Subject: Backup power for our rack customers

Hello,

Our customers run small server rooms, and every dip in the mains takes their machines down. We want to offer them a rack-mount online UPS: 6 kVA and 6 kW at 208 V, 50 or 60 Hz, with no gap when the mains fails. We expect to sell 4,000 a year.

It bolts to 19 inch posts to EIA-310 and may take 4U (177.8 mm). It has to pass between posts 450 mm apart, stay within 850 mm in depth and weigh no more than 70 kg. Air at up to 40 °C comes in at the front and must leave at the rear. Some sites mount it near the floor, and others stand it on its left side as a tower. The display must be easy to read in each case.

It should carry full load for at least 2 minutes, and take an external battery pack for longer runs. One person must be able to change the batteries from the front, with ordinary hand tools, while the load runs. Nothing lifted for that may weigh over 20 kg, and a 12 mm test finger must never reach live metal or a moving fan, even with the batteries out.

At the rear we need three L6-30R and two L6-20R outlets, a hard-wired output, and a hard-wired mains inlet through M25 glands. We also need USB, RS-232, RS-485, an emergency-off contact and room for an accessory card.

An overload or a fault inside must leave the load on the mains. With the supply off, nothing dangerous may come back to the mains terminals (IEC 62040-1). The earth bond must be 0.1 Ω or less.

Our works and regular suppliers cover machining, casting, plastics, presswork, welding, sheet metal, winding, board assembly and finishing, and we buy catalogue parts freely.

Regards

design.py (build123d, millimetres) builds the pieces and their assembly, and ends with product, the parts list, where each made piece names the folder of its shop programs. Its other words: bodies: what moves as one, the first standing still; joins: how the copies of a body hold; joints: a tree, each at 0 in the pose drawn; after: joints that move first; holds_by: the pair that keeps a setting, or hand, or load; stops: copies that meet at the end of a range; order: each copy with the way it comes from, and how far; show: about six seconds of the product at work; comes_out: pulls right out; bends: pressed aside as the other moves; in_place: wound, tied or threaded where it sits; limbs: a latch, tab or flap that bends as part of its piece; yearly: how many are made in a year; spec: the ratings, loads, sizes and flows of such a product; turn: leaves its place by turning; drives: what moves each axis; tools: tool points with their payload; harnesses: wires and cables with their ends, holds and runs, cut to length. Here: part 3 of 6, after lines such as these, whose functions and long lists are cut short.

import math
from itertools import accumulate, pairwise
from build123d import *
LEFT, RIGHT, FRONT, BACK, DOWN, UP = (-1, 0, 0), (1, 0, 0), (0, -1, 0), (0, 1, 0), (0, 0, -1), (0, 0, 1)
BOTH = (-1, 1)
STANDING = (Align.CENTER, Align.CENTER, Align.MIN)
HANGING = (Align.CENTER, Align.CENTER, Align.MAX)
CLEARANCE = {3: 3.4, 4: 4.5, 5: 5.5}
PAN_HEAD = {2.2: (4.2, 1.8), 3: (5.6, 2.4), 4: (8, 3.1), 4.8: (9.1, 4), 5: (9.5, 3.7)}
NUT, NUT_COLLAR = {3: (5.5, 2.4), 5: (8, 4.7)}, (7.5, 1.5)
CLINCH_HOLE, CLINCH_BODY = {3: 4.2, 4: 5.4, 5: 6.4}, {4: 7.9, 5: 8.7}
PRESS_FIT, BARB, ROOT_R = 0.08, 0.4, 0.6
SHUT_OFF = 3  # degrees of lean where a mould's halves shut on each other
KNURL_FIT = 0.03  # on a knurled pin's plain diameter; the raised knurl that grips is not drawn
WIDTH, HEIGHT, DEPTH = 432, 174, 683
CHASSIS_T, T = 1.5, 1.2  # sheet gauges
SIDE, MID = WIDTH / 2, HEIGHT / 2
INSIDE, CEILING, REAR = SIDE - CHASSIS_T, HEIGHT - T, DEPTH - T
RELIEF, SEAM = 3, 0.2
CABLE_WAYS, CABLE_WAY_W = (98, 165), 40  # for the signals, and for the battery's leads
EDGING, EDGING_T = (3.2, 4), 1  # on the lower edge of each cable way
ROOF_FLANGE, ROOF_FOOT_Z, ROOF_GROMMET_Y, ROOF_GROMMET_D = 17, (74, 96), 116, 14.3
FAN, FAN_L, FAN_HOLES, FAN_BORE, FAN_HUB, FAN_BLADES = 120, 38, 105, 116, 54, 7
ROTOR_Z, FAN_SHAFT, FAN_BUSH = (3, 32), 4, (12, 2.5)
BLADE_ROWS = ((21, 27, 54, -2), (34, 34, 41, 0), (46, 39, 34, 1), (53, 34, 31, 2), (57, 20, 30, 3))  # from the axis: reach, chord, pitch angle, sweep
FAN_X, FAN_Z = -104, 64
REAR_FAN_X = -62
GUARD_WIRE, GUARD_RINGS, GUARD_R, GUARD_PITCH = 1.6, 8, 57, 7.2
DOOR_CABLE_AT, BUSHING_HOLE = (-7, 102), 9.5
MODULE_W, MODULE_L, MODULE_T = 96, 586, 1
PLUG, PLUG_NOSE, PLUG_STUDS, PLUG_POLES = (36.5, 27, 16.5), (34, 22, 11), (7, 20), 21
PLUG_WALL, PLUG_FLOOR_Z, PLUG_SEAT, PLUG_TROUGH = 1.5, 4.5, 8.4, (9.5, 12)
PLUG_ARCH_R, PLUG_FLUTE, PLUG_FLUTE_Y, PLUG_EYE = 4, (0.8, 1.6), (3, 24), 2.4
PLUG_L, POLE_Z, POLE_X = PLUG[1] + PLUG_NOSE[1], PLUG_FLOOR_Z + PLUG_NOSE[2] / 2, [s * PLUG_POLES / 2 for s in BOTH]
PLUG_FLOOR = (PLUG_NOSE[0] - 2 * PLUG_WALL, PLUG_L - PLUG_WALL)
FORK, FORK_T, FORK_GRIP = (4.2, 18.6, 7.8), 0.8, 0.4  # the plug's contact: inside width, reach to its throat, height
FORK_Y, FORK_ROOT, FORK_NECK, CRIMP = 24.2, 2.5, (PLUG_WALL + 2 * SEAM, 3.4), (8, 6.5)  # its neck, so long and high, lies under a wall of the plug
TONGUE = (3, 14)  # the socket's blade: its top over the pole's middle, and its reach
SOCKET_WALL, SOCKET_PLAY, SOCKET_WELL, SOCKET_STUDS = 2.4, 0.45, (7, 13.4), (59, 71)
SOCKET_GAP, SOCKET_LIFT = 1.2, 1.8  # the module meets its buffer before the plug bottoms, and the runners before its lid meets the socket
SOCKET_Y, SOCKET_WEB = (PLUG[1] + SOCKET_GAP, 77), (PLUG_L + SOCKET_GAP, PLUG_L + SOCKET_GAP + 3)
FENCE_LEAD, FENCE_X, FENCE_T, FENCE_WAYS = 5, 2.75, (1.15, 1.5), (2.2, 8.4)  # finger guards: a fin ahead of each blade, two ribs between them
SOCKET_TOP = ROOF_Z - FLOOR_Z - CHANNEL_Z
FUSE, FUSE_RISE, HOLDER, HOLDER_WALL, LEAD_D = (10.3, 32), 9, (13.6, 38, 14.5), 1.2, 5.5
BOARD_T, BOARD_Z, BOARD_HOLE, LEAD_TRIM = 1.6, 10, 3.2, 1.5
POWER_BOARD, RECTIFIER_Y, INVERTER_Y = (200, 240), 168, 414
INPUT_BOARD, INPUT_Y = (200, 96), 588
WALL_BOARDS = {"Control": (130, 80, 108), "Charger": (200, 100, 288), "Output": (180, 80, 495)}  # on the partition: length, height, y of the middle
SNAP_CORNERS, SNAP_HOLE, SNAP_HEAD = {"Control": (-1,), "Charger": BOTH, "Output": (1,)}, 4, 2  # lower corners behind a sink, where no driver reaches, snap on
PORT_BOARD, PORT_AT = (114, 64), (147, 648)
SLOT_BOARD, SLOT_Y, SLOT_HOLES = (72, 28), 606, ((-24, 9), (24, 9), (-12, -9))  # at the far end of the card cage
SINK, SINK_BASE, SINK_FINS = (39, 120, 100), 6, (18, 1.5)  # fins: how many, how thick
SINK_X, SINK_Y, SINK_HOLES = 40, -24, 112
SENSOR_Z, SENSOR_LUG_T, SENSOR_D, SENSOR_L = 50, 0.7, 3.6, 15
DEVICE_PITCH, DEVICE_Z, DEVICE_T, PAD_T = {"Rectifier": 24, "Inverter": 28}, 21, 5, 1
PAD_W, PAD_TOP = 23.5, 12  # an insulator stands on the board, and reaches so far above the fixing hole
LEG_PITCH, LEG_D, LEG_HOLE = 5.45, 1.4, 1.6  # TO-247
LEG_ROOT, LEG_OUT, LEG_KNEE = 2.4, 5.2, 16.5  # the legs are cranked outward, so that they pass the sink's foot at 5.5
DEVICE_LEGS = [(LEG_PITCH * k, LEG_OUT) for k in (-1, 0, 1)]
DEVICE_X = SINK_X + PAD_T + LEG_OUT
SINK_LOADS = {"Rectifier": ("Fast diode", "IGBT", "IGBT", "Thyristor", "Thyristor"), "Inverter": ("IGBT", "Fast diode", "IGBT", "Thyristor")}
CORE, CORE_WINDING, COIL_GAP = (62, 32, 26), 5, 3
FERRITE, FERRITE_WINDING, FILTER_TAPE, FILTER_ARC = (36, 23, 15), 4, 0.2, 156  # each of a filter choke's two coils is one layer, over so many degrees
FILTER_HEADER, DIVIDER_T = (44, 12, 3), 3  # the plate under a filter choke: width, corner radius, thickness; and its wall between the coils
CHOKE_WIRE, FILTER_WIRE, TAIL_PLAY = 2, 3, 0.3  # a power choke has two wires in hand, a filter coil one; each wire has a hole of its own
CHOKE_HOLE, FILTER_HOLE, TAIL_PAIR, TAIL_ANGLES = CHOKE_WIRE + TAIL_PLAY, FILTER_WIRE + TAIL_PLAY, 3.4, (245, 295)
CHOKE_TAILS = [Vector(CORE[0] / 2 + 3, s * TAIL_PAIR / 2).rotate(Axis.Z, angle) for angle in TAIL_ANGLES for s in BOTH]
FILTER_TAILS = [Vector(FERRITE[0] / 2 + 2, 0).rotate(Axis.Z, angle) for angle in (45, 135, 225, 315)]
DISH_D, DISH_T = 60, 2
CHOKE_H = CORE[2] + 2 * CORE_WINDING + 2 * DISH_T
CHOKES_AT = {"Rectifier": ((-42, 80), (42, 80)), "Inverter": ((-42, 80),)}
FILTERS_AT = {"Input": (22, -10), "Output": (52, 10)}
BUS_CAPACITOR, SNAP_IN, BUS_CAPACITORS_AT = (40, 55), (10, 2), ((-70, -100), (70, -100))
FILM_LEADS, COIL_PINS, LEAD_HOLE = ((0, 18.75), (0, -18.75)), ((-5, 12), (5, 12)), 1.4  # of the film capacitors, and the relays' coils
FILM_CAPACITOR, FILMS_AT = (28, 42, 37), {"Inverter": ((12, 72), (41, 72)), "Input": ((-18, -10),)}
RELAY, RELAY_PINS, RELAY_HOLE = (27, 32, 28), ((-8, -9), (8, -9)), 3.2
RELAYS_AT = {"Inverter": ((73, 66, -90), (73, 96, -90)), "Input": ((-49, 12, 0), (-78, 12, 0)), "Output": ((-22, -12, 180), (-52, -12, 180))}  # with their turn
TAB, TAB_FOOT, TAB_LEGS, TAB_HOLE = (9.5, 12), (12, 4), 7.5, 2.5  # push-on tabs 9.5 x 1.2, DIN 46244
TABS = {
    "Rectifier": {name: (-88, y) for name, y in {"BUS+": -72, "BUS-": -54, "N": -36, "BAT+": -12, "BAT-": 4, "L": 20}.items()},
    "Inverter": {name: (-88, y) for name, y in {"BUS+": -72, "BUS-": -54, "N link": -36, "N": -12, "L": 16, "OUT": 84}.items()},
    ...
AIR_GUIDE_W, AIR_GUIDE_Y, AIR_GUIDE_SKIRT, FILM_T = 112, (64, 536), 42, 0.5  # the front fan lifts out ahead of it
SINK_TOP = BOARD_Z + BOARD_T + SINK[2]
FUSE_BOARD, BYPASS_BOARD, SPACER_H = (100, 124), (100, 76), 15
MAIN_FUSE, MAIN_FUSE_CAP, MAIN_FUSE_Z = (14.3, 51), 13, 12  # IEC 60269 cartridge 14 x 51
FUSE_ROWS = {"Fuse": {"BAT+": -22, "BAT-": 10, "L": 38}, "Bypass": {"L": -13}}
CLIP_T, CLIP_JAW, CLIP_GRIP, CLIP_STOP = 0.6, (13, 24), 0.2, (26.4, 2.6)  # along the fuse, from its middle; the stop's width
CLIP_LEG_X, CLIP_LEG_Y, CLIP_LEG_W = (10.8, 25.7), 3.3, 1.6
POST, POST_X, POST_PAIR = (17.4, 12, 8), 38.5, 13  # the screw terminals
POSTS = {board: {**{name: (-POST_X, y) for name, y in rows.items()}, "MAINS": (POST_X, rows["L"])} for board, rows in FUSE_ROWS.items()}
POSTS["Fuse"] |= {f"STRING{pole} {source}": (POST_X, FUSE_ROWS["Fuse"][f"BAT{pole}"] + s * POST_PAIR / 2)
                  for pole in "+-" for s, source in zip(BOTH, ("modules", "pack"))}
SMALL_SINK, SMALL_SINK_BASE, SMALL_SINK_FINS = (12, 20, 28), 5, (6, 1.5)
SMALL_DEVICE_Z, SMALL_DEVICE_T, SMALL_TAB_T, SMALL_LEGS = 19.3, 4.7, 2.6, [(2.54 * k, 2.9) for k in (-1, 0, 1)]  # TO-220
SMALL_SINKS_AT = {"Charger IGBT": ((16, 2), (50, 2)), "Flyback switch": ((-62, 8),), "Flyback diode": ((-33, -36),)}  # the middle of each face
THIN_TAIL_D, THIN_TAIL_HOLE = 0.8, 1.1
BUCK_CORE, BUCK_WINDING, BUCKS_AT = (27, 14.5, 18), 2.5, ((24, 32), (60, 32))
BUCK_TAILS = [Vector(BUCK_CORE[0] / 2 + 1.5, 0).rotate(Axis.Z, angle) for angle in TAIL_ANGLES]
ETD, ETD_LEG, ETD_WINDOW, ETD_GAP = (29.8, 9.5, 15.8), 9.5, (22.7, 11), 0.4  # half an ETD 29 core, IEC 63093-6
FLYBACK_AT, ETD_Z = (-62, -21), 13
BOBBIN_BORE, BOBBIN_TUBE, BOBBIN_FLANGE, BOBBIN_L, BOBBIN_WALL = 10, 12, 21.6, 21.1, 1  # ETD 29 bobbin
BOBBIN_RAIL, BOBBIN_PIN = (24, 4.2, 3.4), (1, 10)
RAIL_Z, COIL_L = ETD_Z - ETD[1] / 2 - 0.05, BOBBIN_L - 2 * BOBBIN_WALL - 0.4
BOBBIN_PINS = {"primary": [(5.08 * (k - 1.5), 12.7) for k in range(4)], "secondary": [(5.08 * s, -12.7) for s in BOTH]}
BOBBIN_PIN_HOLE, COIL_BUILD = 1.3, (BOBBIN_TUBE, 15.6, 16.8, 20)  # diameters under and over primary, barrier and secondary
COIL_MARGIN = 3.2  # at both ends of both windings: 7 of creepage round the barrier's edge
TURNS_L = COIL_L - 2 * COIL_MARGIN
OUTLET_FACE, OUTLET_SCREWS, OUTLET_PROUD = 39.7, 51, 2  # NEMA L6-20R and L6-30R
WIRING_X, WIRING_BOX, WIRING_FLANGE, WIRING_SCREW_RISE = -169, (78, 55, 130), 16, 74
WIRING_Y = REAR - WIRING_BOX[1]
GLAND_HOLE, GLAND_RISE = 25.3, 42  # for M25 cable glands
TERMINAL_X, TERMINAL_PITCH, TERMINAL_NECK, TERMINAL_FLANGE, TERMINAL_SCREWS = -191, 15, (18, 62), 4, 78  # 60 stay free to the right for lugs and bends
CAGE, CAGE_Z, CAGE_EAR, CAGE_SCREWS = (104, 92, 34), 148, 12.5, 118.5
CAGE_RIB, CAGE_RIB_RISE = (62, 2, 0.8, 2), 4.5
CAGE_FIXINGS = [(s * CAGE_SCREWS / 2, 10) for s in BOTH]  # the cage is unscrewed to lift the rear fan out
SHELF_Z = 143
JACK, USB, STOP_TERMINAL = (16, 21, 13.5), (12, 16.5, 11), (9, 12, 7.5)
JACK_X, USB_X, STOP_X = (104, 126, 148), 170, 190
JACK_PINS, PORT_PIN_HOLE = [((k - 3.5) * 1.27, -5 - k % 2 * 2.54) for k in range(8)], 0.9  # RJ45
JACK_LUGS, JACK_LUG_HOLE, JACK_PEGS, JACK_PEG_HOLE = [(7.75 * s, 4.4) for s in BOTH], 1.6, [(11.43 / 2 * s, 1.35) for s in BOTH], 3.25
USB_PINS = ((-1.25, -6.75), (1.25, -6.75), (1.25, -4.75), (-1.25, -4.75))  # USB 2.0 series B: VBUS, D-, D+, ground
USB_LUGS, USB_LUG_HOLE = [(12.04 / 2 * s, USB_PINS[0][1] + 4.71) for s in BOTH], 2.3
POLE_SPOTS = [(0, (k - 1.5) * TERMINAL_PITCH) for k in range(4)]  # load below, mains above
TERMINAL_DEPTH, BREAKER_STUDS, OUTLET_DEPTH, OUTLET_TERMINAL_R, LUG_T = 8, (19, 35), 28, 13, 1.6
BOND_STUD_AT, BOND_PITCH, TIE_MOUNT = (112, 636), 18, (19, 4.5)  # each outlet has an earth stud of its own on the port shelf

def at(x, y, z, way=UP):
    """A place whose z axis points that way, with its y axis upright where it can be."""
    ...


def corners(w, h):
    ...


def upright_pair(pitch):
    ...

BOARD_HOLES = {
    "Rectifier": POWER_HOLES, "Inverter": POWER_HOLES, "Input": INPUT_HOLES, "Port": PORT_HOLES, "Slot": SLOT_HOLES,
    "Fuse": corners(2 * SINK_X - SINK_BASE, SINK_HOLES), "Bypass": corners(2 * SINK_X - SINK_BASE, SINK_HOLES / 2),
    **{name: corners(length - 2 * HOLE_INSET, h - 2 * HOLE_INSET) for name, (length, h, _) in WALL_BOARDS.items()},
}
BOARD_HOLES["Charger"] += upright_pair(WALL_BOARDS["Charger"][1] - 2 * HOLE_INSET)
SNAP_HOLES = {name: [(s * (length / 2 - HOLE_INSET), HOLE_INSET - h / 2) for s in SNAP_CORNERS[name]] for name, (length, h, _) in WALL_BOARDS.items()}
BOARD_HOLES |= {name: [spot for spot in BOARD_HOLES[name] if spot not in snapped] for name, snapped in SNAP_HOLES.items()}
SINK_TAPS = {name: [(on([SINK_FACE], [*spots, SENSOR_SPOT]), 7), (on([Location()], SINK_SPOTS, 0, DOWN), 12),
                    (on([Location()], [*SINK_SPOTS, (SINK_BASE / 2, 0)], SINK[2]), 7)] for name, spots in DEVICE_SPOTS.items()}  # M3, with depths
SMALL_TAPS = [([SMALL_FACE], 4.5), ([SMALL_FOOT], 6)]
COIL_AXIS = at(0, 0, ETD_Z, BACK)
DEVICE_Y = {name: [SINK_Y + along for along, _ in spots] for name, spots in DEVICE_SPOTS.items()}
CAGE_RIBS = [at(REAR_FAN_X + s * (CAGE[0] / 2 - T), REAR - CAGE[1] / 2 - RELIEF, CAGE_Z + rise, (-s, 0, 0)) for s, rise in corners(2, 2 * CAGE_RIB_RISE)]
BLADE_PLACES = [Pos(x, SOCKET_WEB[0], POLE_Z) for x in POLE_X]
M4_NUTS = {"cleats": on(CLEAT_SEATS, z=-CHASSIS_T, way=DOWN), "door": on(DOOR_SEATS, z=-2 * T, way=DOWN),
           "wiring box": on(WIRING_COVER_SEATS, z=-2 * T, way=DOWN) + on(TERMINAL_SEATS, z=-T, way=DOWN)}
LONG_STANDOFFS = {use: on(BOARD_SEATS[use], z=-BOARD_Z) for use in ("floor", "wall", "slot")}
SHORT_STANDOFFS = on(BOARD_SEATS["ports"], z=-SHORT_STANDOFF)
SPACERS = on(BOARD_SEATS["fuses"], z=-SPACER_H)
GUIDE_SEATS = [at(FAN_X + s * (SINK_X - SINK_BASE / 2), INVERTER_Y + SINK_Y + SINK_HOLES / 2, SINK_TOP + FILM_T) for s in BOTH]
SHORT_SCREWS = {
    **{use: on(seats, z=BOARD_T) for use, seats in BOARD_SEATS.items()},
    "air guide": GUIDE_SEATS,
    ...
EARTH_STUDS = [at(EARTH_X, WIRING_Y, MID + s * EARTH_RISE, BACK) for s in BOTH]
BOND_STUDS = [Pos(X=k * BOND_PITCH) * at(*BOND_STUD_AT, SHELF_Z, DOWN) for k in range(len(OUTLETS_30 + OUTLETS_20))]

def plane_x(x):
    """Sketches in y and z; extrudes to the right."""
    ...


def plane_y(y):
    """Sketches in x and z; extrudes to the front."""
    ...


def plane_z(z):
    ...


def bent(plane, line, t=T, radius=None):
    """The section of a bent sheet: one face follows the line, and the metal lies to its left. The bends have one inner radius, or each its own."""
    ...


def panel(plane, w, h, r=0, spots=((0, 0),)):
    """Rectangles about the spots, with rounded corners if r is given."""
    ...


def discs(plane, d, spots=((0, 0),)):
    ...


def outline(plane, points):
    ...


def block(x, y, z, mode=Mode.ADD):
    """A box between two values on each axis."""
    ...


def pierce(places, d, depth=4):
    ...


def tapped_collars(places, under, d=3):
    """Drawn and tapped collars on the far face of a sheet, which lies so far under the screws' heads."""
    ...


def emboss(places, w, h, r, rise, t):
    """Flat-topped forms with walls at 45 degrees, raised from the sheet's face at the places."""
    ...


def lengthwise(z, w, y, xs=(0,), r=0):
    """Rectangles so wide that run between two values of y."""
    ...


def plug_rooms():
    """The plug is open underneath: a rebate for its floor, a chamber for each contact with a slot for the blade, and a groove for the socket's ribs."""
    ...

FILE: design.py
def leaning_ends(y, z):
    """A side view between two values of y at the first height; toward the second, its ends lean in as a mould's shut-offs do."""
    lean = abs(z[1] - z[0]) * math.tan(math.radians(SHUT_OFF))
    return outline(Plane.YZ, [(y[0], z[0]), (y[1], z[0]), (y[1] - lean, z[1]), (y[0] + lean, z[1])])


def plug_side():
    """Both ends lean, as the rooms open through them."""
    return leaning_ends((0, PLUG_L + SEAM), (0, PLUG[2] + 1))


def make_battery_plug():
    (w, length, h), (trough_w, trough_z), rooms = PLUG, PLUG_TROUGH, plug_rooms()
    with BuildPart() as plug:
        extrude(lengthwise(PLUG_FLOOR_Z, PLUG_NOSE[0], (length - 1, PLUG_L)), PLUG_NOSE[2], taper=1)
        fillet(plug.edges().filter_by(Axis.Y).group_by(Axis.Z)[-1], 2)
        extrude(lengthwise(0, w, (0, length)), h, taper=1)
        fillet(plug.edges().filter_by(Axis.Y).group_by(Axis.Z)[-1], 4)
        extrude(plug_side(), w, both=True, mode=Mode.INTERSECT)
        chamfer(plug.faces().sort_by(Axis.Y)[-1].edges().sort_by(Axis.Z)[1:], 1)
        extrude(lengthwise(trough_z, trough_w, (-3, length - 2.6)), h, taper=-25, mode=Mode.SUBTRACT)
        flutes = [(s * w / 2, y) for s in BOTH for y in PLUG_FLUTE_Y]
        extrude(panel(Plane.XY, 2 * PLUG_FLUTE[0], PLUG_FLUTE[1], 0.5, flutes), h, taper=-1, mode=Mode.SUBTRACT)
        add(rooms, mode=Mode.SUBTRACT)
        studs = [(0, y) for y in PLUG_STUDS]
        extrude(discs(plane_z(PLUG_SEAT), 8.4, studs), trough_z - PLUG_SEAT, taper=-1, mode=Mode.SUBTRACT)
        pierce(studs, CLEARANCE[3], h)
    return plug.part


def make_plug_floor():
    (w, length), studs = PLUG_FLOOR, [(0, y) for y in PLUG_STUDS]
    with BuildPart() as floor:
        extrude(lengthwise(PLUG_FLOOR_Z, w - SEAM, (0, length - SEAM), r=0.5), PLUG_WALL)
        extrude(discs(plane_z(PLUG_FLOOR_Z), 6.6, studs), -PLUG_FLOOR_Z, taper=1)
        fillet([root.edge() for root in floor.faces().filter_by(Plane.XY).sort_by(Axis.Z)[-2].inner_wires()], ROOT_R)
        extrude(lengthwise(PLUG_FLOOR_Z, w - SEAM, (0, PLUG_WALL), r=0.5), -PLUG_FLOOR_Z, taper=1)  # an apron shuts the leads' end
        extrude(discs(Plane.XY, CLEARANCE[3], studs), PLUG_FLOOR_Z + PLUG_WALL, taper=0.6, mode=Mode.SUBTRACT)
        for way, xs in zip(FENCE_WAYS, (POLE_X, [0])):  # slots for the socket's finger guards
            extrude(lengthwise(PLUG_FLOOR_Z, way, (PLUG_L - TONGUE[1] - FENCE_LEAD, PLUG_L), xs, 0.5), PLUG_WALL, mode=Mode.SUBTRACT)
    return floor.part


def make_plug_contact():
    """A channel with a crimp barrel behind its neck, and two leaves ahead of y = 0. They are drawn free: their throat is narrower than the blade."""
    (w, reach, h), (neck_l, neck_h), t, r = FORK, FORK_NECK, FORK_T, 2 * FORK_T

    def channel(y, height):
        return bent(plane_y(y), [(w / 2, height), (w / 2, t), (-w / 2, t), (-w / 2, height)], t, r)

    leaf, foot = [(2, reach + 3), (T / 2 - FORK_GRIP, reach), (w / 2, FORK_ROOT + 1), (w / 2, 0)], t + r + SEAM
    with BuildPart() as fork:
        extrude(channel(FORK_ROOT, h), FORK_ROOT)
        extrude(channel(0, neck_h), neck_l)
        extrude(channel(-neck_l, CRIMP[1]), CRIMP[0])  # for AWG10, drawn before it is crimped
        for line in (leaf, [(-x, y) for x, y in leaf[::-1]]):
            extrude(bent(plane_z(foot), line, t, r), h - foot, dir=UP)
    return fork.part


def socket_mouth():
    (w, _, h), (mouth, _), lead_in = PLUG_NOSE, SOCKET_Y, 1
    w, h, middle = w + 2 * SOCKET_PLAY, h + 2 * SOCKET_PLAY, [(0, POLE_Z)]
    with BuildPart() as room:
        extrude(panel(plane_y(mouth), w + SEAM, h + SEAM, ROOT_R, middle), mouth - SOCKET_WEB[0], taper=0.5)
        extrude(panel(plane_y(mouth - lead_in), w + 3 * lead_in, h + 3 * lead_in, 2.4, middle), -3 * lead_in, taper=30)
        top = POLE_Z + TONGUE[0] - SEAM
        for t, xs in zip(FENCE_T, (POLE_X, [s * FENCE_X for s in BOTH])):
            extrude(panel(plane_y(SOCKET_WEB[0]), t, top, spots=[(x, top / 2) for x in xs]), TONGUE[1] + FENCE_LEAD, taper=0.3, mode=Mode.SUBTRACT)
    return room.part


def socket_wells():
    with BuildPart() as wells:
        extrude(panel(plane_y(SOCKET_Y[1]), *SOCKET_WELL, 1, [(x, POLE_Z) for x in POLE_X]), SOCKET_Y[1] - SOCKET_WEB[1], taper=0.5)
    return wells.part


def socket_moulding():
    """Drawn on the datum of the plug that it takes; it hangs from the bay's roof in the lid's channel. Fins and ribs keep a finger off the blades."""
    (mouth, end), top, drop, rooms = SOCKET_Y, SOCKET_TOP, SOCKET_LIFT - SOCKET_TOP, [socket_mouth(), socket_wells()]
    with BuildPart() as socket:
        extrude(lengthwise(top, PLUG_NOSE[0] + 2 * (SOCKET_PLAY + SOCKET_WALL), (mouth, SOCKET_WEB[1])), drop, taper=0.6)
        extrude(lengthwise(top, SOCKET_WELL[0] + 4.4, (SOCKET_WEB[0], end), POLE_X), drop, taper=0.6)
        extrude(lengthwise(top, PLUG_POLES, (SOCKET_WEB[0], end)), -SOCKET_WALL, taper=0.6)
        add(rooms, mode=Mode.SUBTRACT)
        pierce([(0, y, top) for y in SOCKET_STUDS], CLEARANCE[3])
    return socket.part


def make_battery_socket():
    moulding, blade = socket_moulding(), make_socket_blade()
    with BuildPart() as socket:
        add(moulding)
        with Locations(*BLADE_PLACES):
            add(blade, mode=Mode.SUBTRACT)
    return socket.part


def make_socket_blade():
    """A tongue for the plug's fork, a keyed root in the socket's web, and a push-on tab 9.5 x 1.2 to DIN 46244."""
    (top, reach), (w, length), web, lead_in = TONGUE, TAB, SOCKET_WEB[1] - SOCKET_WEB[0], 1.2
    end = web + 1.5 + length
    upper = [(-reach, top - lead_in), (lead_in - reach, top), (web / 3, top), (web / 3, w / 2), (end - lead_in, w / 2), (end, w / 2 - lead_in)]
    lower = [(end, lead_in - w / 2), (end - lead_in, -w / 2), (lead_in - reach, -w / 2), (-reach, lead_in - w / 2)]  # below the fork, which so bears on metal only
    with BuildPart() as blade:
        extrude(outline(Plane.YZ, upper + lower), T / 2, both=True)
        fillet(blade.edges().filter_by(Axis.X), T / 2)
        extrude(discs(Plane.YZ, 2, [(web / 2, 0), (end - 5.5, 0)]), T, both=True, mode=Mode.SUBTRACT)
    return blade.part


def make_module_fuse():
    with BuildPart() as fuse:
        extrude(discs(Plane.XZ, FUSE[0]), FUSE[1] / 2, both=True)
    return fuse.part


def holder_room():
    """The room for the fuse, with two ribs that cradle it and a notch for each lead."""
    (w, length, h), wall = HOLDER, HOLDER_WALL
    r = LEAD_D / 2 + SEAM
    half = [(r, FUSE_RISE - r), (r + (h - FUSE_RISE + r) * math.tan(math.radians(SHUT_OFF)), h)]
    with BuildPart() as room:
        extrude(panel(plane_z(h), w - 2 * wall, length - 2 * wall, ROOT_R), wall - h, taper=1)
        fillet(room.edges().group_by(Axis.Z)[0], ROOT_R / 2)
        extrude(panel(Plane.XY, w, wall, spots=upright_pair(FUSE[1] / 3)), FUSE_RISE - 2, taper=1, mode=Mode.SUBTRACT)
        extrude(discs(Plane.XZ, FUSE[0] + SEAM / 4, [(0, FUSE_RISE)]), FUSE[1] / 2, both=True)
        with BuildSketch(Plane.XZ) as notch:
            Polygon(*half, *[(-x, z) for x, z in half[::-1]], align=None)
            fillet(notch.vertices().group_by(Axis.Y)[0], LEAD_D / 2)
        extrude(amount=length / 2 + wall, both=True)
    return room.part


def make_fuse_holder():
    """A trough round the fuse and its caps; the lid's insulator covers it."""
    (w, length, h), room = HOLDER, holder_room()
    with BuildPart() as holder:
        extrude(panel(plane_z(h), w, length, HOLDER_WALL + ROOT_R), -h, taper=1)
        add(room, mode=Mode.SUBTRACT)
    return holder.part


def bushing(hole, bore, head, head_t, length, sheet=T):
    """Its barb snaps behind the sheet."""
    with BuildPart() as bush:
        Cylinder(head / 2, head_t, align=STANDING)
        fillet(bush.edges().group_by(Axis.Z)[-1], 0.6)
        Cylinder(hole / 2, sheet, align=HANGING)
        with Locations((0, 0, -sheet)):
            Cone(hole / 2 - SEAM, hole / 2 + BARB, length - sheet, align=HANGING)
        Hole(bore / 2)
    return bush.part


def make_strain_relief():
    return bushing(BUSHING_HOLE, LEAD_D, 13, 4, 5, MODULE_T)


def make_door_bushing():
    return bushing(BUSHING_HOLE, 7, 12, 0.8, 5)


def make_roof_bushing():
    return bushing(ROOF_GROMMET_D, 11.1, 16.5, 1.5, 3)


def make_edge_strip():
    """A channel, drawn spread on the sheet's edge that it grips, which lies along y at z = 0."""
    (w, h), length = EDGING, CABLE_WAY_W - 2 * SEAM
    with BuildPart() as strip:
        extrude(panel(Plane.XZ, w, h, 0.8, [(0, EDGING_T - h / 2)]), length / 2, both=True)
        extrude(panel(Plane.XY, T - PRESS_FIT, length), -h, mode=Mode.SUBTRACT)
    return strip.part


def make_tie_mount():
    """An adhesive base with a saddle, which a tie passes either way."""
    (w, h), base, saddle, slot = TIE_MOUNT, 1.6, 10, (5.4, 1.8)
    with BuildPart() as mount:
        extrude(panel(Plane.XY, w, w, 2), base)
        extrude(panel(plane_z(base), saddle, saddle, 1), h - base)
        for plane in (Plane.XZ, Plane.YZ):
            extrude(panel(plane, *slot, spots=[(0, base + slot[1] / 2)]), w, both=True, mode=Mode.SUBTRACT)
    return mount.part


def make_blanking_plug():
    """A cap with a thin skirt, whose barb snaps behind the cover."""
    r, head, skirt = GLAND_HOLE / 2, 14.5, 6
    with BuildPart() as plug:
        section = [(0, 1.5), (head - 0.6, 1.5), (head, 0.9), (head, 0), (r, 0), (r, -T), (r + BARB, -T), (r - BARB, -skirt), (r - 1, -skirt), (r - 1, 0), (0, 0)]
        revolve(outline(Plane.XZ, section), Axis.Z)
    return plug.part


# Converter

def port_spot(size, x):
    """The middle of a socket on the port board; its mouth is flush with the rear panel."""
    return Vector(x, DEPTH - size[1] / 2) - PORT_AT

def bare_board(name, size):
    """A board with its fixing holes, and the holes for its heavy parts."""
    with BuildPart() as board:
        extrude(panel(Plane.XY, *size, 2), BOARD_T)
        pierce(BOARD_HOLES[name], BOARD_HOLE)
        if name in TABS:
            pierce([(x + s * TAB_LEGS / 2, y) for x, y in TABS[name].values() for s in BOTH], TAB_HOLE)
        if name in RELAYS_AT:
            for pins, d in ((RELAY_PINS, RELAY_HOLE), (COIL_PINS, LEAD_HOLE)):
                pierce([Vector(pin).rotate(Axis.Z, turn) + (x, y) for x, y, turn in RELAYS_AT[name] for pin in pins], d)
        if name in FILMS_AT:
            pierce([Vector(lead) + spot for spot in FILMS_AT[name] for lead in FILM_LEADS], LEAD_HOLE)
        if name in FILTERS_AT:
            pierce([tail + FILTERS_AT[name] for tail in FILTER_TAILS], FILTER_HOLE)
        if name in SNAP_HOLES:
            pierce(SNAP_HOLES[name], SNAP_HOLE)
        if name in FUSE_ROWS:
            pierce([Vector(leg) + spot for spot in POSTS[name].values() for leg in corners(POST[0] - T, TAB_LEGS)], TAB_HOLE)
            pierce([Vector(leg) + (0, y) for y in FUSE_ROWS[name].values() for x in CLIP_LEG_X for leg in corners(2 * x, 2 * CLIP_LEG_Y)], TAB_HOLE)
        if name == "Charger":
            sinks = sum(SMALL_SINKS_AT.values(), ())
            pierce([(x, y + SMALL_SINK_BASE / 2) for x, y in sinks], BOARD_HOLE)
            pierce([(x + along, y - out) for x, y in sinks for along, out in SMALL_LEGS] + [tail + spot for spot in BUCKS_AT for tail in BUCK_TAILS], THIN_TAIL_HOLE)
            pierce([Vector(pin) + FLYBACK_AT for pins in BOBBIN_PINS.values() for pin in pins], BOBBIN_PIN_HOLE)
        if name == "Port":
            for legs, d in ((JACK_LUGS, JACK_LUG_HOLE), (JACK_PEGS, JACK_PEG_HOLE)):
                pierce([port_spot(JACK, x) + leg for x in JACK_X for leg in legs], d)
            for legs, d in ((USB_LUGS, USB_LUG_HOLE), (USB_PINS, PORT_PIN_HOLE)):
                pierce([port_spot(USB, USB_X) + leg for leg in legs], d)
        if name in SINK_LOADS:
            pierce([(x, SINK_Y + y) for x, y in corners(2 * SINK_X - SINK_BASE, SINK_HOLES)], BOARD_HOLE)
            pierce([(s * DEVICE_X, y + along) for s in BOTH for y in DEVICE_Y[name] for along, _ in DEVICE_LEGS], LEG_HOLE)
            pierce([(x + s * SNAP_IN[0] / 2, y) for x, y in BUS_CAPACITORS_AT for s in BOTH], SNAP_IN[1])
            pierce(CHOKES_AT[name], 5.3)
            pierce([tail + spot for spot in CHOKES_AT[name] for tail in CHOKE_TAILS], CHOKE_HOLE)
    return board.part


def wall_board(name):
    return bare_board(name, WALL_BOARDS[name][:2])


def make_rectifier_board():
    return bare_board("Rectifier", POWER_BOARD)


def make_inverter_board():
    return bare_board("Inverter", POWER_BOARD)


def make_input_board():
    return bare_board("Input", INPUT_BOARD)


def make_output_board():
    return wall_board("Output")


def make_charger_board():
    return wall_board("Charger")


def make_control_board():
    return wall_board("Control")


def make_fuse_board():
    return bare_board("Fuse", FUSE_BOARD)


def make_bypass_board():
    return bare_board("Bypass", BYPASS_BOARD)


def make_port_board():
    return bare_board("Port", PORT_BOARD)


def make_slot_board():
    return bare_board("Slot", SLOT_BOARD)


def make_board_tab():
    """It stands on the board at z = 0, on a foot with two legs; the plug's detent catches in the hole."""
    (w, length), (foot_w, foot_h), leg, lead_in = TAB, TAB_FOOT, 2, 1.2
    top, tip = foot_h + length, -BOARD_T - LEAD_TRIM
    half = [(w / 2 - lead_in, top), (w / 2, top - lead_in), (w / 2, foot_h), (foot_w / 2, foot_h), (foot_w / 2, 0),
            ((TAB_LEGS + leg) / 2, 0), ((TAB_LEGS + leg) / 2, tip), ((TAB_LEGS - leg) / 2, tip), ((TAB_LEGS - leg) / 2, 0)]
    with BuildPart() as tab:
        extrude(outline(Plane.XZ, half + [(-x, z) for x, z in half[::-1]]), T / 2, both=True)
        fillet(tab.edges().filter_by(Axis.Y), T / 2)
        extrude(discs(Plane.XZ, 2, [(0, top - 5.5)]), T, both=True, mode=Mode.SUBTRACT)
    return tab.part


def make_screw_terminal():
    """A bridge on four solder legs, with a tapped collar for a ring lug's screw."""
    (span, w, h), leg, tip = POST, 2, -BOARD_T - LEAD_TRIM
    x = span / 2 - T
    with BuildPart() as post:
        extrude(bent(Plane.XZ, [(-x, 0), (-x, h - T), (x, h - T), (x, 0)]), w / 2, both=True)
        extrude(panel(Plane.XY, T, leg, spots=corners(span - T, TAB_LEGS)), tip)
        tapped_collars([at(0, 0, h)], T, 4)
    return post.part


def make_fuse_clip():
    """The fuse lies along x, with its middle at x = 0. The jaws are drawn free, a little closer than its cap."""
    t, r, z, tip, wrap = CLIP_T, MAIN_FUSE[0] / 2, MAIN_FUSE_Z, -BOARD_T - LEAD_TRIM, math.radians(25)
    seat, rise = r / math.cos(wrap) - CLIP_GRIP, 4.5
    neck, inner, outer = seat - rise * math.tan(wrap), CLIP_LEG_X[0] - t / 2, CLIP_LEG_X[1] + t / 2
    jaw, radii = [(neck + 1.5, z + rise + 3), (neck, z + rise), (seat, z), (neck, z - rise), (neck, t)], [2 * t, r, 2 * t, 2 * t]
    with BuildPart() as clip:
        extrude(bent(plane_x(CLIP_JAW[0]), jaw + [(-y, z) for y, z in jaw[::-1]], t, radii + radii[::-1]), CLIP_JAW[1] - CLIP_JAW[0])
        extrude(panel(Plane.XY, outer - inner - 4 * t, 2 * CLIP_LEG_Y + CLIP_LEG_W, spots=[((inner + outer) / 2, 0)]), t)
        for s in BOTH:
            extrude(bent(plane_y(s * CLIP_LEG_Y), [(inner, tip), (inner, 0), (outer, 0), (outer, tip)], t, 2 * t), CLIP_LEG_W / 2, both=True)
        extrude(bent(Plane.XZ, [(CLIP_STOP[0], z + 1), (CLIP_STOP[0], t), (CLIP_JAW[1], t)], t, 2 * t), CLIP_STOP[1] / 2, both=True)
    return clip.part


def make_main_fuse():
    d, length = MAIN_FUSE
    with BuildPart() as fuse:
        extrude(discs(Plane.YZ, d - 0.8), length / 2, both=True)
        for s in BOTH:
            extrude(discs(plane_x(s * length / 2), d), -s * MAIN_FUSE_CAP)
        ends = fuse.edges().filter_by(GeomType.CIRCLE).group_by(Axis.X)
        fillet(ends[0] + ends[-1], 1)
    return fuse.part


def make_board_spacer():
    with BuildPart() as spacer:
        with BuildSketch():
            RegularPolygon(NUT[3][0] / 2, 6, major_radius=False)
        extrude(amount=SPACER_H)
        extrude(discs(Plane.XY, 3), -6)
        pierce([(0, 0, SPACER_H)], 3, 6)
    return spacer.part


def make_snap_standoff():
    """Its split head snaps through the board's hole."""
    body, neck, top = CLINCH_HOLE[4] / 2, SNAP_HOLE / 2 - SEAM / 2, BOARD_Z + BOARD_T
    section = [(0, 0), (body, 0), (body, BOARD_Z), (neck, BOARD_Z), (neck, top), (neck + BARB, top), (neck - BARB, top + SNAP_HEAD), (0, top + SNAP_HEAD)]
    with BuildPart() as standoff:
        revolve(outline(Plane.XZ, section), Axis.Z)
        extrude(panel(plane_z(BOARD_Z / 2), 2 * BARB, 4 * body), BOARD_Z, mode=Mode.SUBTRACT)
    return standoff.part


def comb_sink(size, base, fins, taps):
    """The face for the semiconductors is x = 0; the fins point to +x, and run along the fan's stream."""
    (w, length, h), (count, fin_t) = size, fins
    gap = (h - count * fin_t) / (count - 1)
    with BuildPart() as sink:
        with BuildSketch(Plane.XZ):
            Rectangle(w, h, align=Align.MIN)
            with Locations((base + w / 2, h / 2)), GridLocations(0, gap + fin_t, 1, count - 1):
                RectangleRounded(w, gap, fin_t, mode=Mode.SUBTRACT)
        extrude(amount=length / 2, both=True)
        for places, depth in taps:
            with Locations(*places):
                Cylinder(3 / 2, depth, align=HANGING, mode=Mode.SUBTRACT)
                Cylinder(2.5 / 2, depth + 2, align=HANGING, mode=Mode.SUBTRACT)
    return sink.part


def make_boost_sink():
    return comb_sink(SINK, SINK_BASE, SINK_FINS, SINK_TAPS["Rectifier"])


def make_heat_sink():
    return comb_sink(SINK, SINK_BASE, SINK_FINS, SINK_TAPS["Inverter"])


def make_small_sink():
    return comb_sink(SMALL_SINK, SMALL_SINK_BASE, SMALL_SINK_FINS, SMALL_TAPS)


def make_sink_sensor():
    """A thermistor, potted in the barrel of a ring lug."""
    with BuildPart() as sensor:
        extrude(panel(Plane.XY, 10, 5.6, 2.7, [(-2.2, 0)]), SENSOR_LUG_T)
        extrude(discs(plane_x(-SENSOR_L), SENSOR_D, [(0, SENSOR_D / 2 + 0.1)]), SENSOR_L - 5)
        Hole(BOARD_HOLE / 2)
    return sensor.part


def make_sink_pad():
    with BuildPart() as pad:
        extrude(panel(Plane.XY, PAD_W, DEVICE_Z + PAD_TOP, 1, [(0, (PAD_TOP - DEVICE_Z) / 2)]), PAD_T)
        Hole(CLEARANCE[3] / 2)
    return pad.part


def make_semiconductor():
    """TO-247 case, about its fixing hole; the legs pass through the board."""
    with BuildPart() as device:
        block((-7.95, 7.95), (-14.8, 6.15), (0, DEVICE_T))
        for x, out in DEVICE_LEGS:  # round legs with a square knee
            extrude(discs(plane_y(0), LEG_D, [(x, LEG_ROOT)]), LEG_KNEE)
            block((x - LEG_HOLE / 2, x + LEG_HOLE / 2), (0.6 - LEG_KNEE, -LEG_KNEE), (LEG_ROOT - LEG_HOLE / 2, out + LEG_HOLE / 2))
            extrude(discs(plane_y(-LEG_KNEE), LEG_D, [(x, out)]), DEVICE_Z - LEG_KNEE + BOARD_T + LEAD_TRIM)
        Hole(1.8)
    return device.part


def make_small_semiconductor():
    """Insulated TO-220 case, about its fixing hole."""
    with BuildPart() as device:
        block((-5.1, 5.1), (-12.6, 3.3), (0, SMALL_TAB_T))
        block((-5.1, 5.1), (-12.6, -3.4), (0, SMALL_DEVICE_T))
        extrude(discs(plane_y(-12), THIN_TAIL_D, SMALL_LEGS), SMALL_DEVICE_Z - 12 + BOARD_T + LEAD_TRIM)  # round legs
        Hole(BOARD_HOLE / 2)
    return device.part


def ring_section(size, cover, lift):
    outer, inner, h = size
    return panel(Plane.XZ, (outer - inner) / 2 + 2 * cover, h + 2 * cover, 1.5 + cover, [((outer + inner) / 4, lift + h / 2)])


def ring_core(size, winding):
    with BuildPart() as core:
        revolve(ring_section(size, 0, winding), Axis.Z)
    return core.part


def ring_winding(size, winding, tails, tail_d, lift=0):
    """The room that the turns fill, with a gap underneath between the coil's ends, and the tails that are soldered into the board."""
    with BuildPart() as coil:
        revolve(ring_section(size, winding, winding), Axis.Z)
        revolve(ring_section(size, 0, winding), Axis.Z, mode=Mode.SUBTRACT)
        with Locations((0, -(size[0] + size[1]) / 4)):
            Hole(COIL_GAP / 2, winding + 1)
        extrude(discs(plane_z(-lift - BOARD_T - LEAD_TRIM), tail_d, tails), lift + BOARD_T + LEAD_TRIM + 2 * winding)
    return coil.part


def make_choke_core():
    return ring_core(CORE, CORE_WINDING)


def make_choke_winding():
    return ring_winding(CORE, CORE_WINDING, CHOKE_TAILS, CHOKE_WIRE, DISH_T)


def make_filter_core():
    return ring_core(FERRITE, FERRITE_WINDING)


def make_filter_winding():
    """The rooms of the two lines' coils, one on each half of the ring, with a gap at each end. The tails pass through the header and the board."""
    tail = FILTER_HEADER[2] + BOARD_T + LEAD_TRIM
    with BuildPart() as coils:
        revolve(ring_section(FERRITE, FILTER_TAPE, FERRITE_WINDING), Axis.Z)
        with PolarLocations((FERRITE[0] + FERRITE[1]) / 4, 2):
            Hole(COIL_GAP / 2, FERRITE_WINDING + 1)
        for s in BOTH:
            revolve(ring_section(FERRITE, FERRITE_WINDING, FERRITE_WINDING).rotate(Axis.Z, 90 * s - FILTER_ARC / 2), Axis.Z, FILTER_ARC)
        revolve(ring_section(FERRITE, 0, FERRITE_WINDING), Axis.Z, mode=Mode.SUBTRACT)
        extrude(discs(plane_z(-tail), FILTER_WIRE, FILTER_TAILS), tail + 2 * FERRITE_WINDING)
    return coils.part


def make_filter_header():
    """Its plate holds the tails and keeps both coils off the board; its wall stands between them in the core's bore."""
    (w, r, t), (_, bore, h) = FILTER_HEADER, FERRITE
    with BuildPart() as base:
        extrude(panel(Plane.XY, w, w, r), t, taper=1)
        extrude(panel(plane_z(t), bore - 3 * SEAM, DIVIDER_T, 1), h + 2 * FERRITE_WINDING, taper=0.5)
        fillet(base.faces().filter_by(Plane.XY).sort_by(Axis.Z)[1].inner_wires()[0].edges(), ROOT_R)
        extrude(discs(Plane.XY, FILTER_HOLE, FILTER_TAILS), t, taper=-1, mode=Mode.SUBTRACT)
    return base.part


def make_buck_core():
    return ring_core(BUCK_CORE, BUCK_WINDING)


def make_buck_winding():
    return ring_winding(BUCK_CORE, BUCK_WINDING, BUCK_TAILS, THIN_TAIL_D)


def flyback_core(stock=0):
    """It stands on its yoke, under the mating plane z = 0. The middle leg is ground back by half the air gap."""
    (w, t, h), (window, depth) = ETD, ETD_WINDOW
    with BuildPart() as core:
        extrude(panel(plane_z(-h), w, t, 0.5), h + stock)
        extrude(discs(plane_z(-depth), window), h, mode=Mode.SUBTRACT)
        extrude(discs(plane_z(-depth), ETD_LEG - 0.1), depth + (stock or -ETD_GAP / 2))
    return core.part


def make_flyback_core():
    return flyback_core()


def make_flyback_bobbin():
    """It lies along y, and stands on the board at z = 0. A rail under each yoke of the core carries the pins."""
    (w, reach, h), end, foot = BOBBIN_RAIL, BOBBIN_L / 2, 1.5
    half = [(BOBBIN_BORE / 2 + 0.1, end), (BOBBIN_FLANGE / 2, end), (BOBBIN_FLANGE / 2, end - BOBBIN_WALL), (BOBBIN_TUBE / 2, COIL_L / 2)]
    rail = [(w / 2, RAIL_Z), (w / 2, 0), (w / 2 - foot, 0), (w / 2 - foot, RAIL_Z - h)]
    with BuildPart() as bobbin:
        revolve(outline(plane_z(ETD_Z), [(BOBBIN_BORE / 2, 0), *half, *[(r, -y) for r, y in half[::-1]]]), Axis(COIL_AXIS))
        for s in BOTH:
            extrude(outline(plane_y(s * end), rail + [(-x, z) for x, z in rail[::-1]]), reach, dir=(0, s, 0), taper=0.6)
        extrude(discs(Plane.XY, BOBBIN_PIN[0] - KNURL_FIT, sum(BOBBIN_PINS.values(), [])), BOBBIN_PIN[1] - BOARD_T - LEAD_TRIM, mode=Mode.SUBTRACT)
    return bobbin.part


def lead_roots(k, pins):
    """Where each pin's lead leaves the middle of layer k, in x and z."""
    r = sum(COIL_BUILD[k:k + 2]) / 4
    return [(0.85 * x, ETD_Z - math.sqrt(r ** 2 - (0.85 * x) ** 2)) for x, _ in pins]


def flyback_layer(k, pins, reach):
    """The room of a winding between its margins. Its leads run so far along the bobbin, down, under the flange, and round their pins."""
    inner, outer, lift = *COIL_BUILD[k:k + 2], 0.8
    with BuildPart() as layer:
        extrude(discs(Plane(COIL_AXIS), outer), TURNS_L / 2, both=True)
        for (x, y), (across, z) in zip(pins, lead_roots(k, pins)):
            root = (across, math.copysign(reach - 0.6, y))
            extrude(discs(Plane.XZ, THIN_TAIL_D + SEAM, [(across, z)]), math.copysign(reach - SEAM / 2, -y))
            extrude(discs(plane_z(lift), THIN_TAIL_D, [root]), z - lift)
            with BuildSketch(plane_z(lift)):
                SlotCenterPoint((Vector(root) + (x, y)) / 2, root, THIN_TAIL_D + SEAM)
                with Locations((x, y)):
                    Circle(BOBBIN_PIN[0] / 2 + THIN_TAIL_D)
                    Circle(BOBBIN_PIN[0] / 2 + 0.02, mode=Mode.SUBTRACT)
            extrude(amount=THIN_TAIL_D + SEAM)
        extrude(discs(Plane(COIL_AXIS), inner), TURNS_L, both=True, mode=Mode.SUBTRACT)
    return layer.part


def make_flyback_primary():
    return flyback_layer(0, BOBBIN_PINS["primary"], COIL_L / 2)


def make_flyback_barrier():
    """Tape from flange to flange, and the margin tapes under and over it. The primary's leads come out through one margin."""
    tube, inner, outer, top = COIL_BUILD
    roots, way = lead_roots(0, BOBBIN_PINS["primary"]), THIN_TAIL_D + 2 * SEAM
    with BuildPart() as barrier:
        for s in BOTH:
            extrude(discs(Plane(COIL_AXIS).offset(s * TURNS_L / 2), top), s * COIL_MARGIN)
        extrude(discs(Plane(COIL_AXIS), outer), TURNS_L / 2, both=True)
        extrude(discs(Plane(COIL_AXIS), inner), TURNS_L / 2, both=True, mode=Mode.SUBTRACT)
        extrude(discs(Plane(COIL_AXIS), tube), COIL_L, both=True, mode=Mode.SUBTRACT)
        extrude(discs(plane_y(COIL_L / 2), way, roots), COIL_MARGIN, mode=Mode.SUBTRACT)
        for x, z in roots:
            block((x - way / 2 - SEAM / 2, x + way / 2 + SEAM / 2), (COIL_L / 2 - way, COIL_L / 2), (0, z), Mode.SUBTRACT)
    return barrier.part


def make_flyback_secondary():
    """Triple-insulated wire, which is reinforced insulation by itself all the way to its pins."""
    return flyback_layer(2, BOBBIN_PINS["secondary"], TURNS_L / 2)


def make_choke_dish():
    eye = CORE[1] - 2 * CORE_WINDING
    with BuildPart() as dish:
        Cylinder(DISH_D / 2, DISH_T, align=STANDING)
        extrude(discs(plane_z(DISH_T), eye - SEAM), 9, taper=1)
        extrude(discs(plane_z(DISH_T + 9), eye - 2 * DISH_T), -9, taper=1, mode=Mode.SUBTRACT)
        extrude(discs(Plane.XY, 10.5), CHOKE_H / 2, taper=1)  # the two dishes' bosses meet and take the bolt's pull
        fillet(dish.edges().filter_by_position(Axis.Z, DISH_T, DISH_T).sort_by(SortBy.LENGTH)[:-1], DISH_T / 2)
        extrude(discs(Plane.XY, CLEARANCE[5]), CHOKE_H / 2, taper=-0.6, mode=Mode.SUBTRACT)
    return dish.part


def make_bus_capacitor():
    """A can with a rolled seal and a scored vent, on two snap-in pins."""
    d, h = BUS_CAPACITOR
    with BuildPart() as can:
        Cylinder(d / 2, h, align=STANDING)
        fillet(can.edges().group_by(Axis.Z)[-1], 1.5)
        with Locations((0, 0, 5)):
            Torus(d / 2 + 0.5, 1.5, mode=Mode.SUBTRACT)
        extrude(discs(plane_z(h), d - 8), -0.3, mode=Mode.SUBTRACT)
        for score in ((d - 12, 0.8), (0.8, d - 12)):
            extrude(panel(plane_z(h), *score), -0.7, mode=Mode.SUBTRACT)
        extrude(panel(Plane.XY, 0.8, 1.5, spots=[(s * SNAP_IN[0] / 2, 0) for s in BOTH]), -BOARD_T - LEAD_TRIM)
    return can.part


def make_film_capacitor():
    w, length, h = FILM_CAPACITOR
    with BuildPart() as capacitor:
        extrude(panel(Plane.XY, w, length, 1.5), h)
        fillet(capacitor.edges().group_by(Axis.Z)[-1], 1)
        extrude(discs(Plane.XY, LEAD_HOLE - SEAM, FILM_LEADS), -BOARD_T - LEAD_TRIM)
    return capacitor.part


def make_power_relay():
    w, length, h = RELAY
    with BuildPart() as relay:
        extrude(panel(Plane.XY, w, length, 1), h)
        extrude(panel(Plane.XY, 2.6, 1.4, spots=RELAY_PINS), -BOARD_T - LEAD_TRIM)
        extrude(discs(Plane.XY, LEAD_HOLE - SEAM, COIL_PINS), -BOARD_T - LEAD_TRIM)
    return relay.part


def make_air_guide():
    x, hem, top = AIR_GUIDE_W / 2, SINK_TOP - AIR_GUIDE_SKIRT, SINK_TOP + FILM_T
    with BuildPart() as guide:
        hood = [(FAN_X + x, hem), (FAN_X + x, top), (FAN_X - x, top), (FAN_X - x, hem)]
        extrude(bent(plane_y(AIR_GUIDE_Y[1]), hood, FILM_T, radius=2), AIR_GUIDE_Y[1] - AIR_GUIDE_Y[0])
        pierce(SPACERS + GUIDE_SEATS, CLEARANCE[3])
    return guide.part


def make_floor_insulator():
    start, end = RECTIFIER_Y - POWER_BOARD[1] / 2 - 4, INPUT_Y + INPUT_BOARD[1] / 2 + 4
    with BuildPart() as film:
        extrude(panel(plane_z(CHASSIS_T), POWER_BOARD[0] + 1, end - start, 3, [(FAN_X, (start + end) / 2)]), FILM_T)
        pierce(LONG_STANDOFFS["floor"], 5)
    return film.part


# Fans: air enters at z = 0

def make_fan_frame():
    flange = 5
    with BuildPart() as frame:
        for z in (0, FAN_L - flange):
            extrude(panel(plane_z(z), FAN, FAN, 6), flange)
        Cylinder(FAN / 2 - 0.3, FAN_L, align=STANDING)
        extrude(discs(Plane.XY, 10, corners(FAN_HOLES, FAN_HOLES)), FAN_L)
        Hole(FAN_BORE / 2)
        with BuildSketch(plane_z(FAN_L)):
            Circle(FAN_HUB / 2)
            for angle in (45, 135):
                Rectangle(FAN_BORE + 2, 4, rotation=angle)
        extrude(amount=-4)
        extrude(discs(plane_z(FAN_L), FAN_HUB - 8), -28)  # stator and bearing tube
        Hole(2.03)
        pierce(corners(FAN_HOLES, FAN_HOLES), 4.3, FAN_L)
    return frame.part


def fan_blade():
    with BuildPart() as blade:
        for reach, chord, angle, sweep in BLADE_ROWS:
            with BuildSketch(plane_x(reach) * Pos(sweep, sum(ROTOR_Z) / 2 + 1) * Rot(Z=angle)):
                with BuildLine(mode=Mode.PRIVATE) as camber:
                    SagittaArc((-chord / 2, 0), (chord / 2, 0), -0.06 * chord)
                SlotArc(camber.edge(), 1.6)
        loft()
        Cylinder(FAN_BORE / 2 - 1.5, FAN_L, align=STANDING, mode=Mode.INTERSECT)
    return blade.part


def make_fan_rotor():
    (nose, tail), blade = ROTOR_Z, fan_blade()
    with BuildPart() as rotor:
        extrude(discs(plane_z(nose), FAN_HUB), tail - nose)
        fillet(rotor.edges().group_by(Axis.Z)[0], 3)
        with PolarLocations(0, FAN_BLADES):
            add(blade)
        extrude(discs(plane_z(nose + 3), FAN_HUB - 5), tail, mode=Mode.SUBTRACT)
        with Locations((0, 0, nose)):
            Hole(FAN_BUSH[0] / 2, FAN_BUSH[1] - 1)
            with PolarLocations(21, 12):  # balancing pockets
                Hole(1.5, 1.5)
        extrude(discs(plane_z(nose - 1), FAN_SHAFT), FAN_L - nose - 1)
    return rotor.part


def make_fan_guard():
    """Wire rings under two V-shaped carriers, whose ends are cranked down to flat eyes."""
    r, lift, eye = GUARD_WIRE / 2, 3.4, FAN_HOLES / 2
    with BuildPart() as guard:
        with Locations((0, 0, lift - 1.2)):
            for k in range(GUARD_RINGS):
                Torus(GUARD_R - k * GUARD_PITCH, r)
        for s in BOTH:
            leg = [(eye - 2.6, s * (eye - 2.6), r + 0.1), (eye - 5, s * (eye - 5), r + 0.1), (eye - 8, s * (eye - 8), lift)]
            with BuildLine(mode=Mode.PRIVATE) as wire:
                FilletPolyline(*leg, (0, s * 3, lift), *[(-x, y, z) for x, y, z in leg[::-1]], radius=2)
            sweep(discs(Plane(wire.wire() @ 0, z_dir=wire.wire() % 0), GUARD_WIRE), wire.wire())
        extrude(discs(Plane.XY, 9, corners(FAN_HOLES, FAN_HOLES)), GUARD_WIRE)
        extrude(discs(plane_z(GUARD_WIRE), 9.6, corners(FAN_HOLES, FAN_HOLES)), lift, mode=Mode.SUBTRACT)
        pierce(corners(FAN_HOLES, FAN_HOLES), 5.2)
    return guard.part


# Rear fittings. Bought units have z = 0 on the rear panel's outer face

def make_wiring_box():
    w, _, h = WIRING_BOX
    low, high, floor = MID - h / 2 + T, MID + h / 2 - T, WIRING_Y + T
    with BuildPart() as box:
        hat = [(REAR, low - T - WIRING_FLANGE), (REAR, low), (floor, low), (floor, high), (REAR, high), (REAR, high + T + WIRING_FLANGE)]
        extrude(bent(plane_x(WIRING_X), hat), w / 2 - RELIEF, both=True)
        left, right = WIRING_X - w / 2, WIRING_X + w / 2
        extrude(bent(plane_z(MID), [(left, REAR - SEAM), (left, WIRING_Y), (right, WIRING_Y), (right, REAR - SEAM)]), h / 2 - RELIEF, both=True)
        extrude(panel(plane_y(floor), TERMINAL_NECK[0] + 1, TERMINAL_NECK[1] + 1, spots=[(TERMINAL_X, MID)]), T, mode=Mode.SUBTRACT)
        pierce(M4_NUTS["wiring box"], CLINCH_HOLE[4])
        pierce(EARTH_STUDS, 5)
    return box.part


def make_wiring_cover():
    with BuildPart() as cover:
        extrude(panel(Plane.XY, WIRING_BOX[0] + 6, WIRING_BOX[2] + 2 * WIRING_FLANGE, 3), T)
        pierce(upright_pair(2 * WIRING_SCREW_RISE), CLEARANCE[4])
        pierce(upright_pair(2 * GLAND_RISE), GLAND_HOLE)
    return cover.part


def terminal_nuts(z, spots, thickness=4):
    with BuildSketch(plane_z(z)) as nuts, Locations(*spots):
        RegularPolygon(NUT[5][0] / 2, 6, major_radius=False)
    extrude(nuts.sketch, math.copysign(thickness, z))


def make_terminal_block():
    """Four feed-through poles with M5 studs between barriers; z = 0 is the face that it sits on."""
    w, h = TERMINAL_NECK
    with BuildPart() as terminals:
        extrude(panel(Plane.XY, w + 8, TERMINAL_SCREWS + 12, 3), TERMINAL_FLANGE)
        extrude(panel(Plane.XY, w + 8, h), 22)
        extrude(panel(plane_z(8), w + 8, TERMINAL_PITCH - 2, spots=POLE_SPOTS), 14, mode=Mode.SUBTRACT)
        extrude(panel(Plane.XY, w, h), -TERMINAL_DEPTH)
        extrude(discs(plane_z(1), 5, POLE_SPOTS), 19, both=True)
        terminal_nuts(8, POLE_SPOTS)
        terminal_nuts(-TERMINAL_DEPTH - LUG_T, POLE_SPOTS)
        pierce(upright_pair(TERMINAL_SCREWS), CLEARANCE[4])
    return terminals.part


def make_card_cage():
    w, depth, h = CAGE
    left, right, low, high = REAR_FAN_X - w / 2, REAR_FAN_X + w / 2, CAGE_Z - h / 2, CAGE_Z + h / 2
    with BuildPart() as cage:
        extrude(bent(plane_y(REAR - RELIEF), [(left, high), (left, low), (right, low), (right, high)]), depth - RELIEF)
        for ear in ([(left + T, REAR - 10), (left + T, REAR), (left - CAGE_EAR, REAR)], [(right + CAGE_EAR, REAR), (right - T, REAR), (right - T, REAR - 10)]):
            extrude(bent(plane_z(low + RELIEF), ear), h - RELIEF)
        emboss(CAGE_RIBS, *CAGE_RIB, T)  # the card runs between two ribs on each side
        tapped_collars(SHORT_SCREWS["slot cover"], 3 * T)
        tapped_collars(SHORT_SCREWS["card cage"], 2 * T)
        pierce(LONG_STANDOFFS["slot"], CLINCH_HOLE[3])
    return cage.part


def make_slot_cover():
    with BuildPart() as cover:
        extrude(panel(Plane.XY, CAGE[0] + 2 * CAGE_EAR, CAGE[2] + 6, 2), T)
        pierce([(s * CAGE_SCREWS / 2, 0) for s in BOTH], CLEARANCE[3])
        pierce(CAGE_FIXINGS, PAN_HEAD[3][0] + 1)  # round the heads of the cage's own screws
    return cover.part


def make_port_shelf():
    with BuildPart() as shelf:
        section = [(REAR, SHELF_Z - 11), (REAR, SHELF_Z), (PORT_AT[1] - PORT_BOARD[1] / 2 - 2, SHELF_Z)]
        extrude(bent(plane_x(PORT_AT[0]), section), PORT_BOARD[0] / 2 + 2, both=True)
        pierce(SHORT_STANDOFFS, CLINCH_HOLE[3])
        pierce(BOND_STUDS, 5)
    return shelf.part


def locking_outlet(blade_circle, blade_arc):
    """Two poles and earth in three curved slots; the earth's has a keying notch."""
    with BuildPart() as outlet:
        extrude(discs(plane_z(-T), OUTLET_FACE), T + OUTLET_PROUD)
        extrude(discs(plane_z(-T), 42), -OUTLET_DEPTH)
        extrude(panel(plane_z(-T), 16, OUTLET_SCREWS + 9, 3), -4)
        with BuildSketch(plane_z(OUTLET_PROUD)):
            for angle in (90, 210, 330):
                with BuildLine(mode=Mode.PRIVATE) as blade:
                    CenterArc((0, 0), blade_circle / 2, angle - blade_arc / 2, blade_arc)
                SlotArc(blade.edge(), 2.6)
            with Locations((0, blade_circle / 2 - 2)):
                Rectangle(2.6, 4)
        extrude(amount=-20, mode=Mode.SUBTRACT)
        with Locations((0, 0, -T - OUTLET_DEPTH)), PolarLocations(OUTLET_TERMINAL_R, 3, 90):  # terminal screws, on pressure plates for two wires
            Box(10, 11, 1.2, align=HANGING)
            Cylinder(4, 3, align=HANGING)
        pierce(upright_pair(OUTLET_SCREWS), 3, 6)
    return outlet.part


def make_outlet_30():
    return locking_outlet(25, 56)


def make_outlet_20():
    return locking_outlet(22, 50)
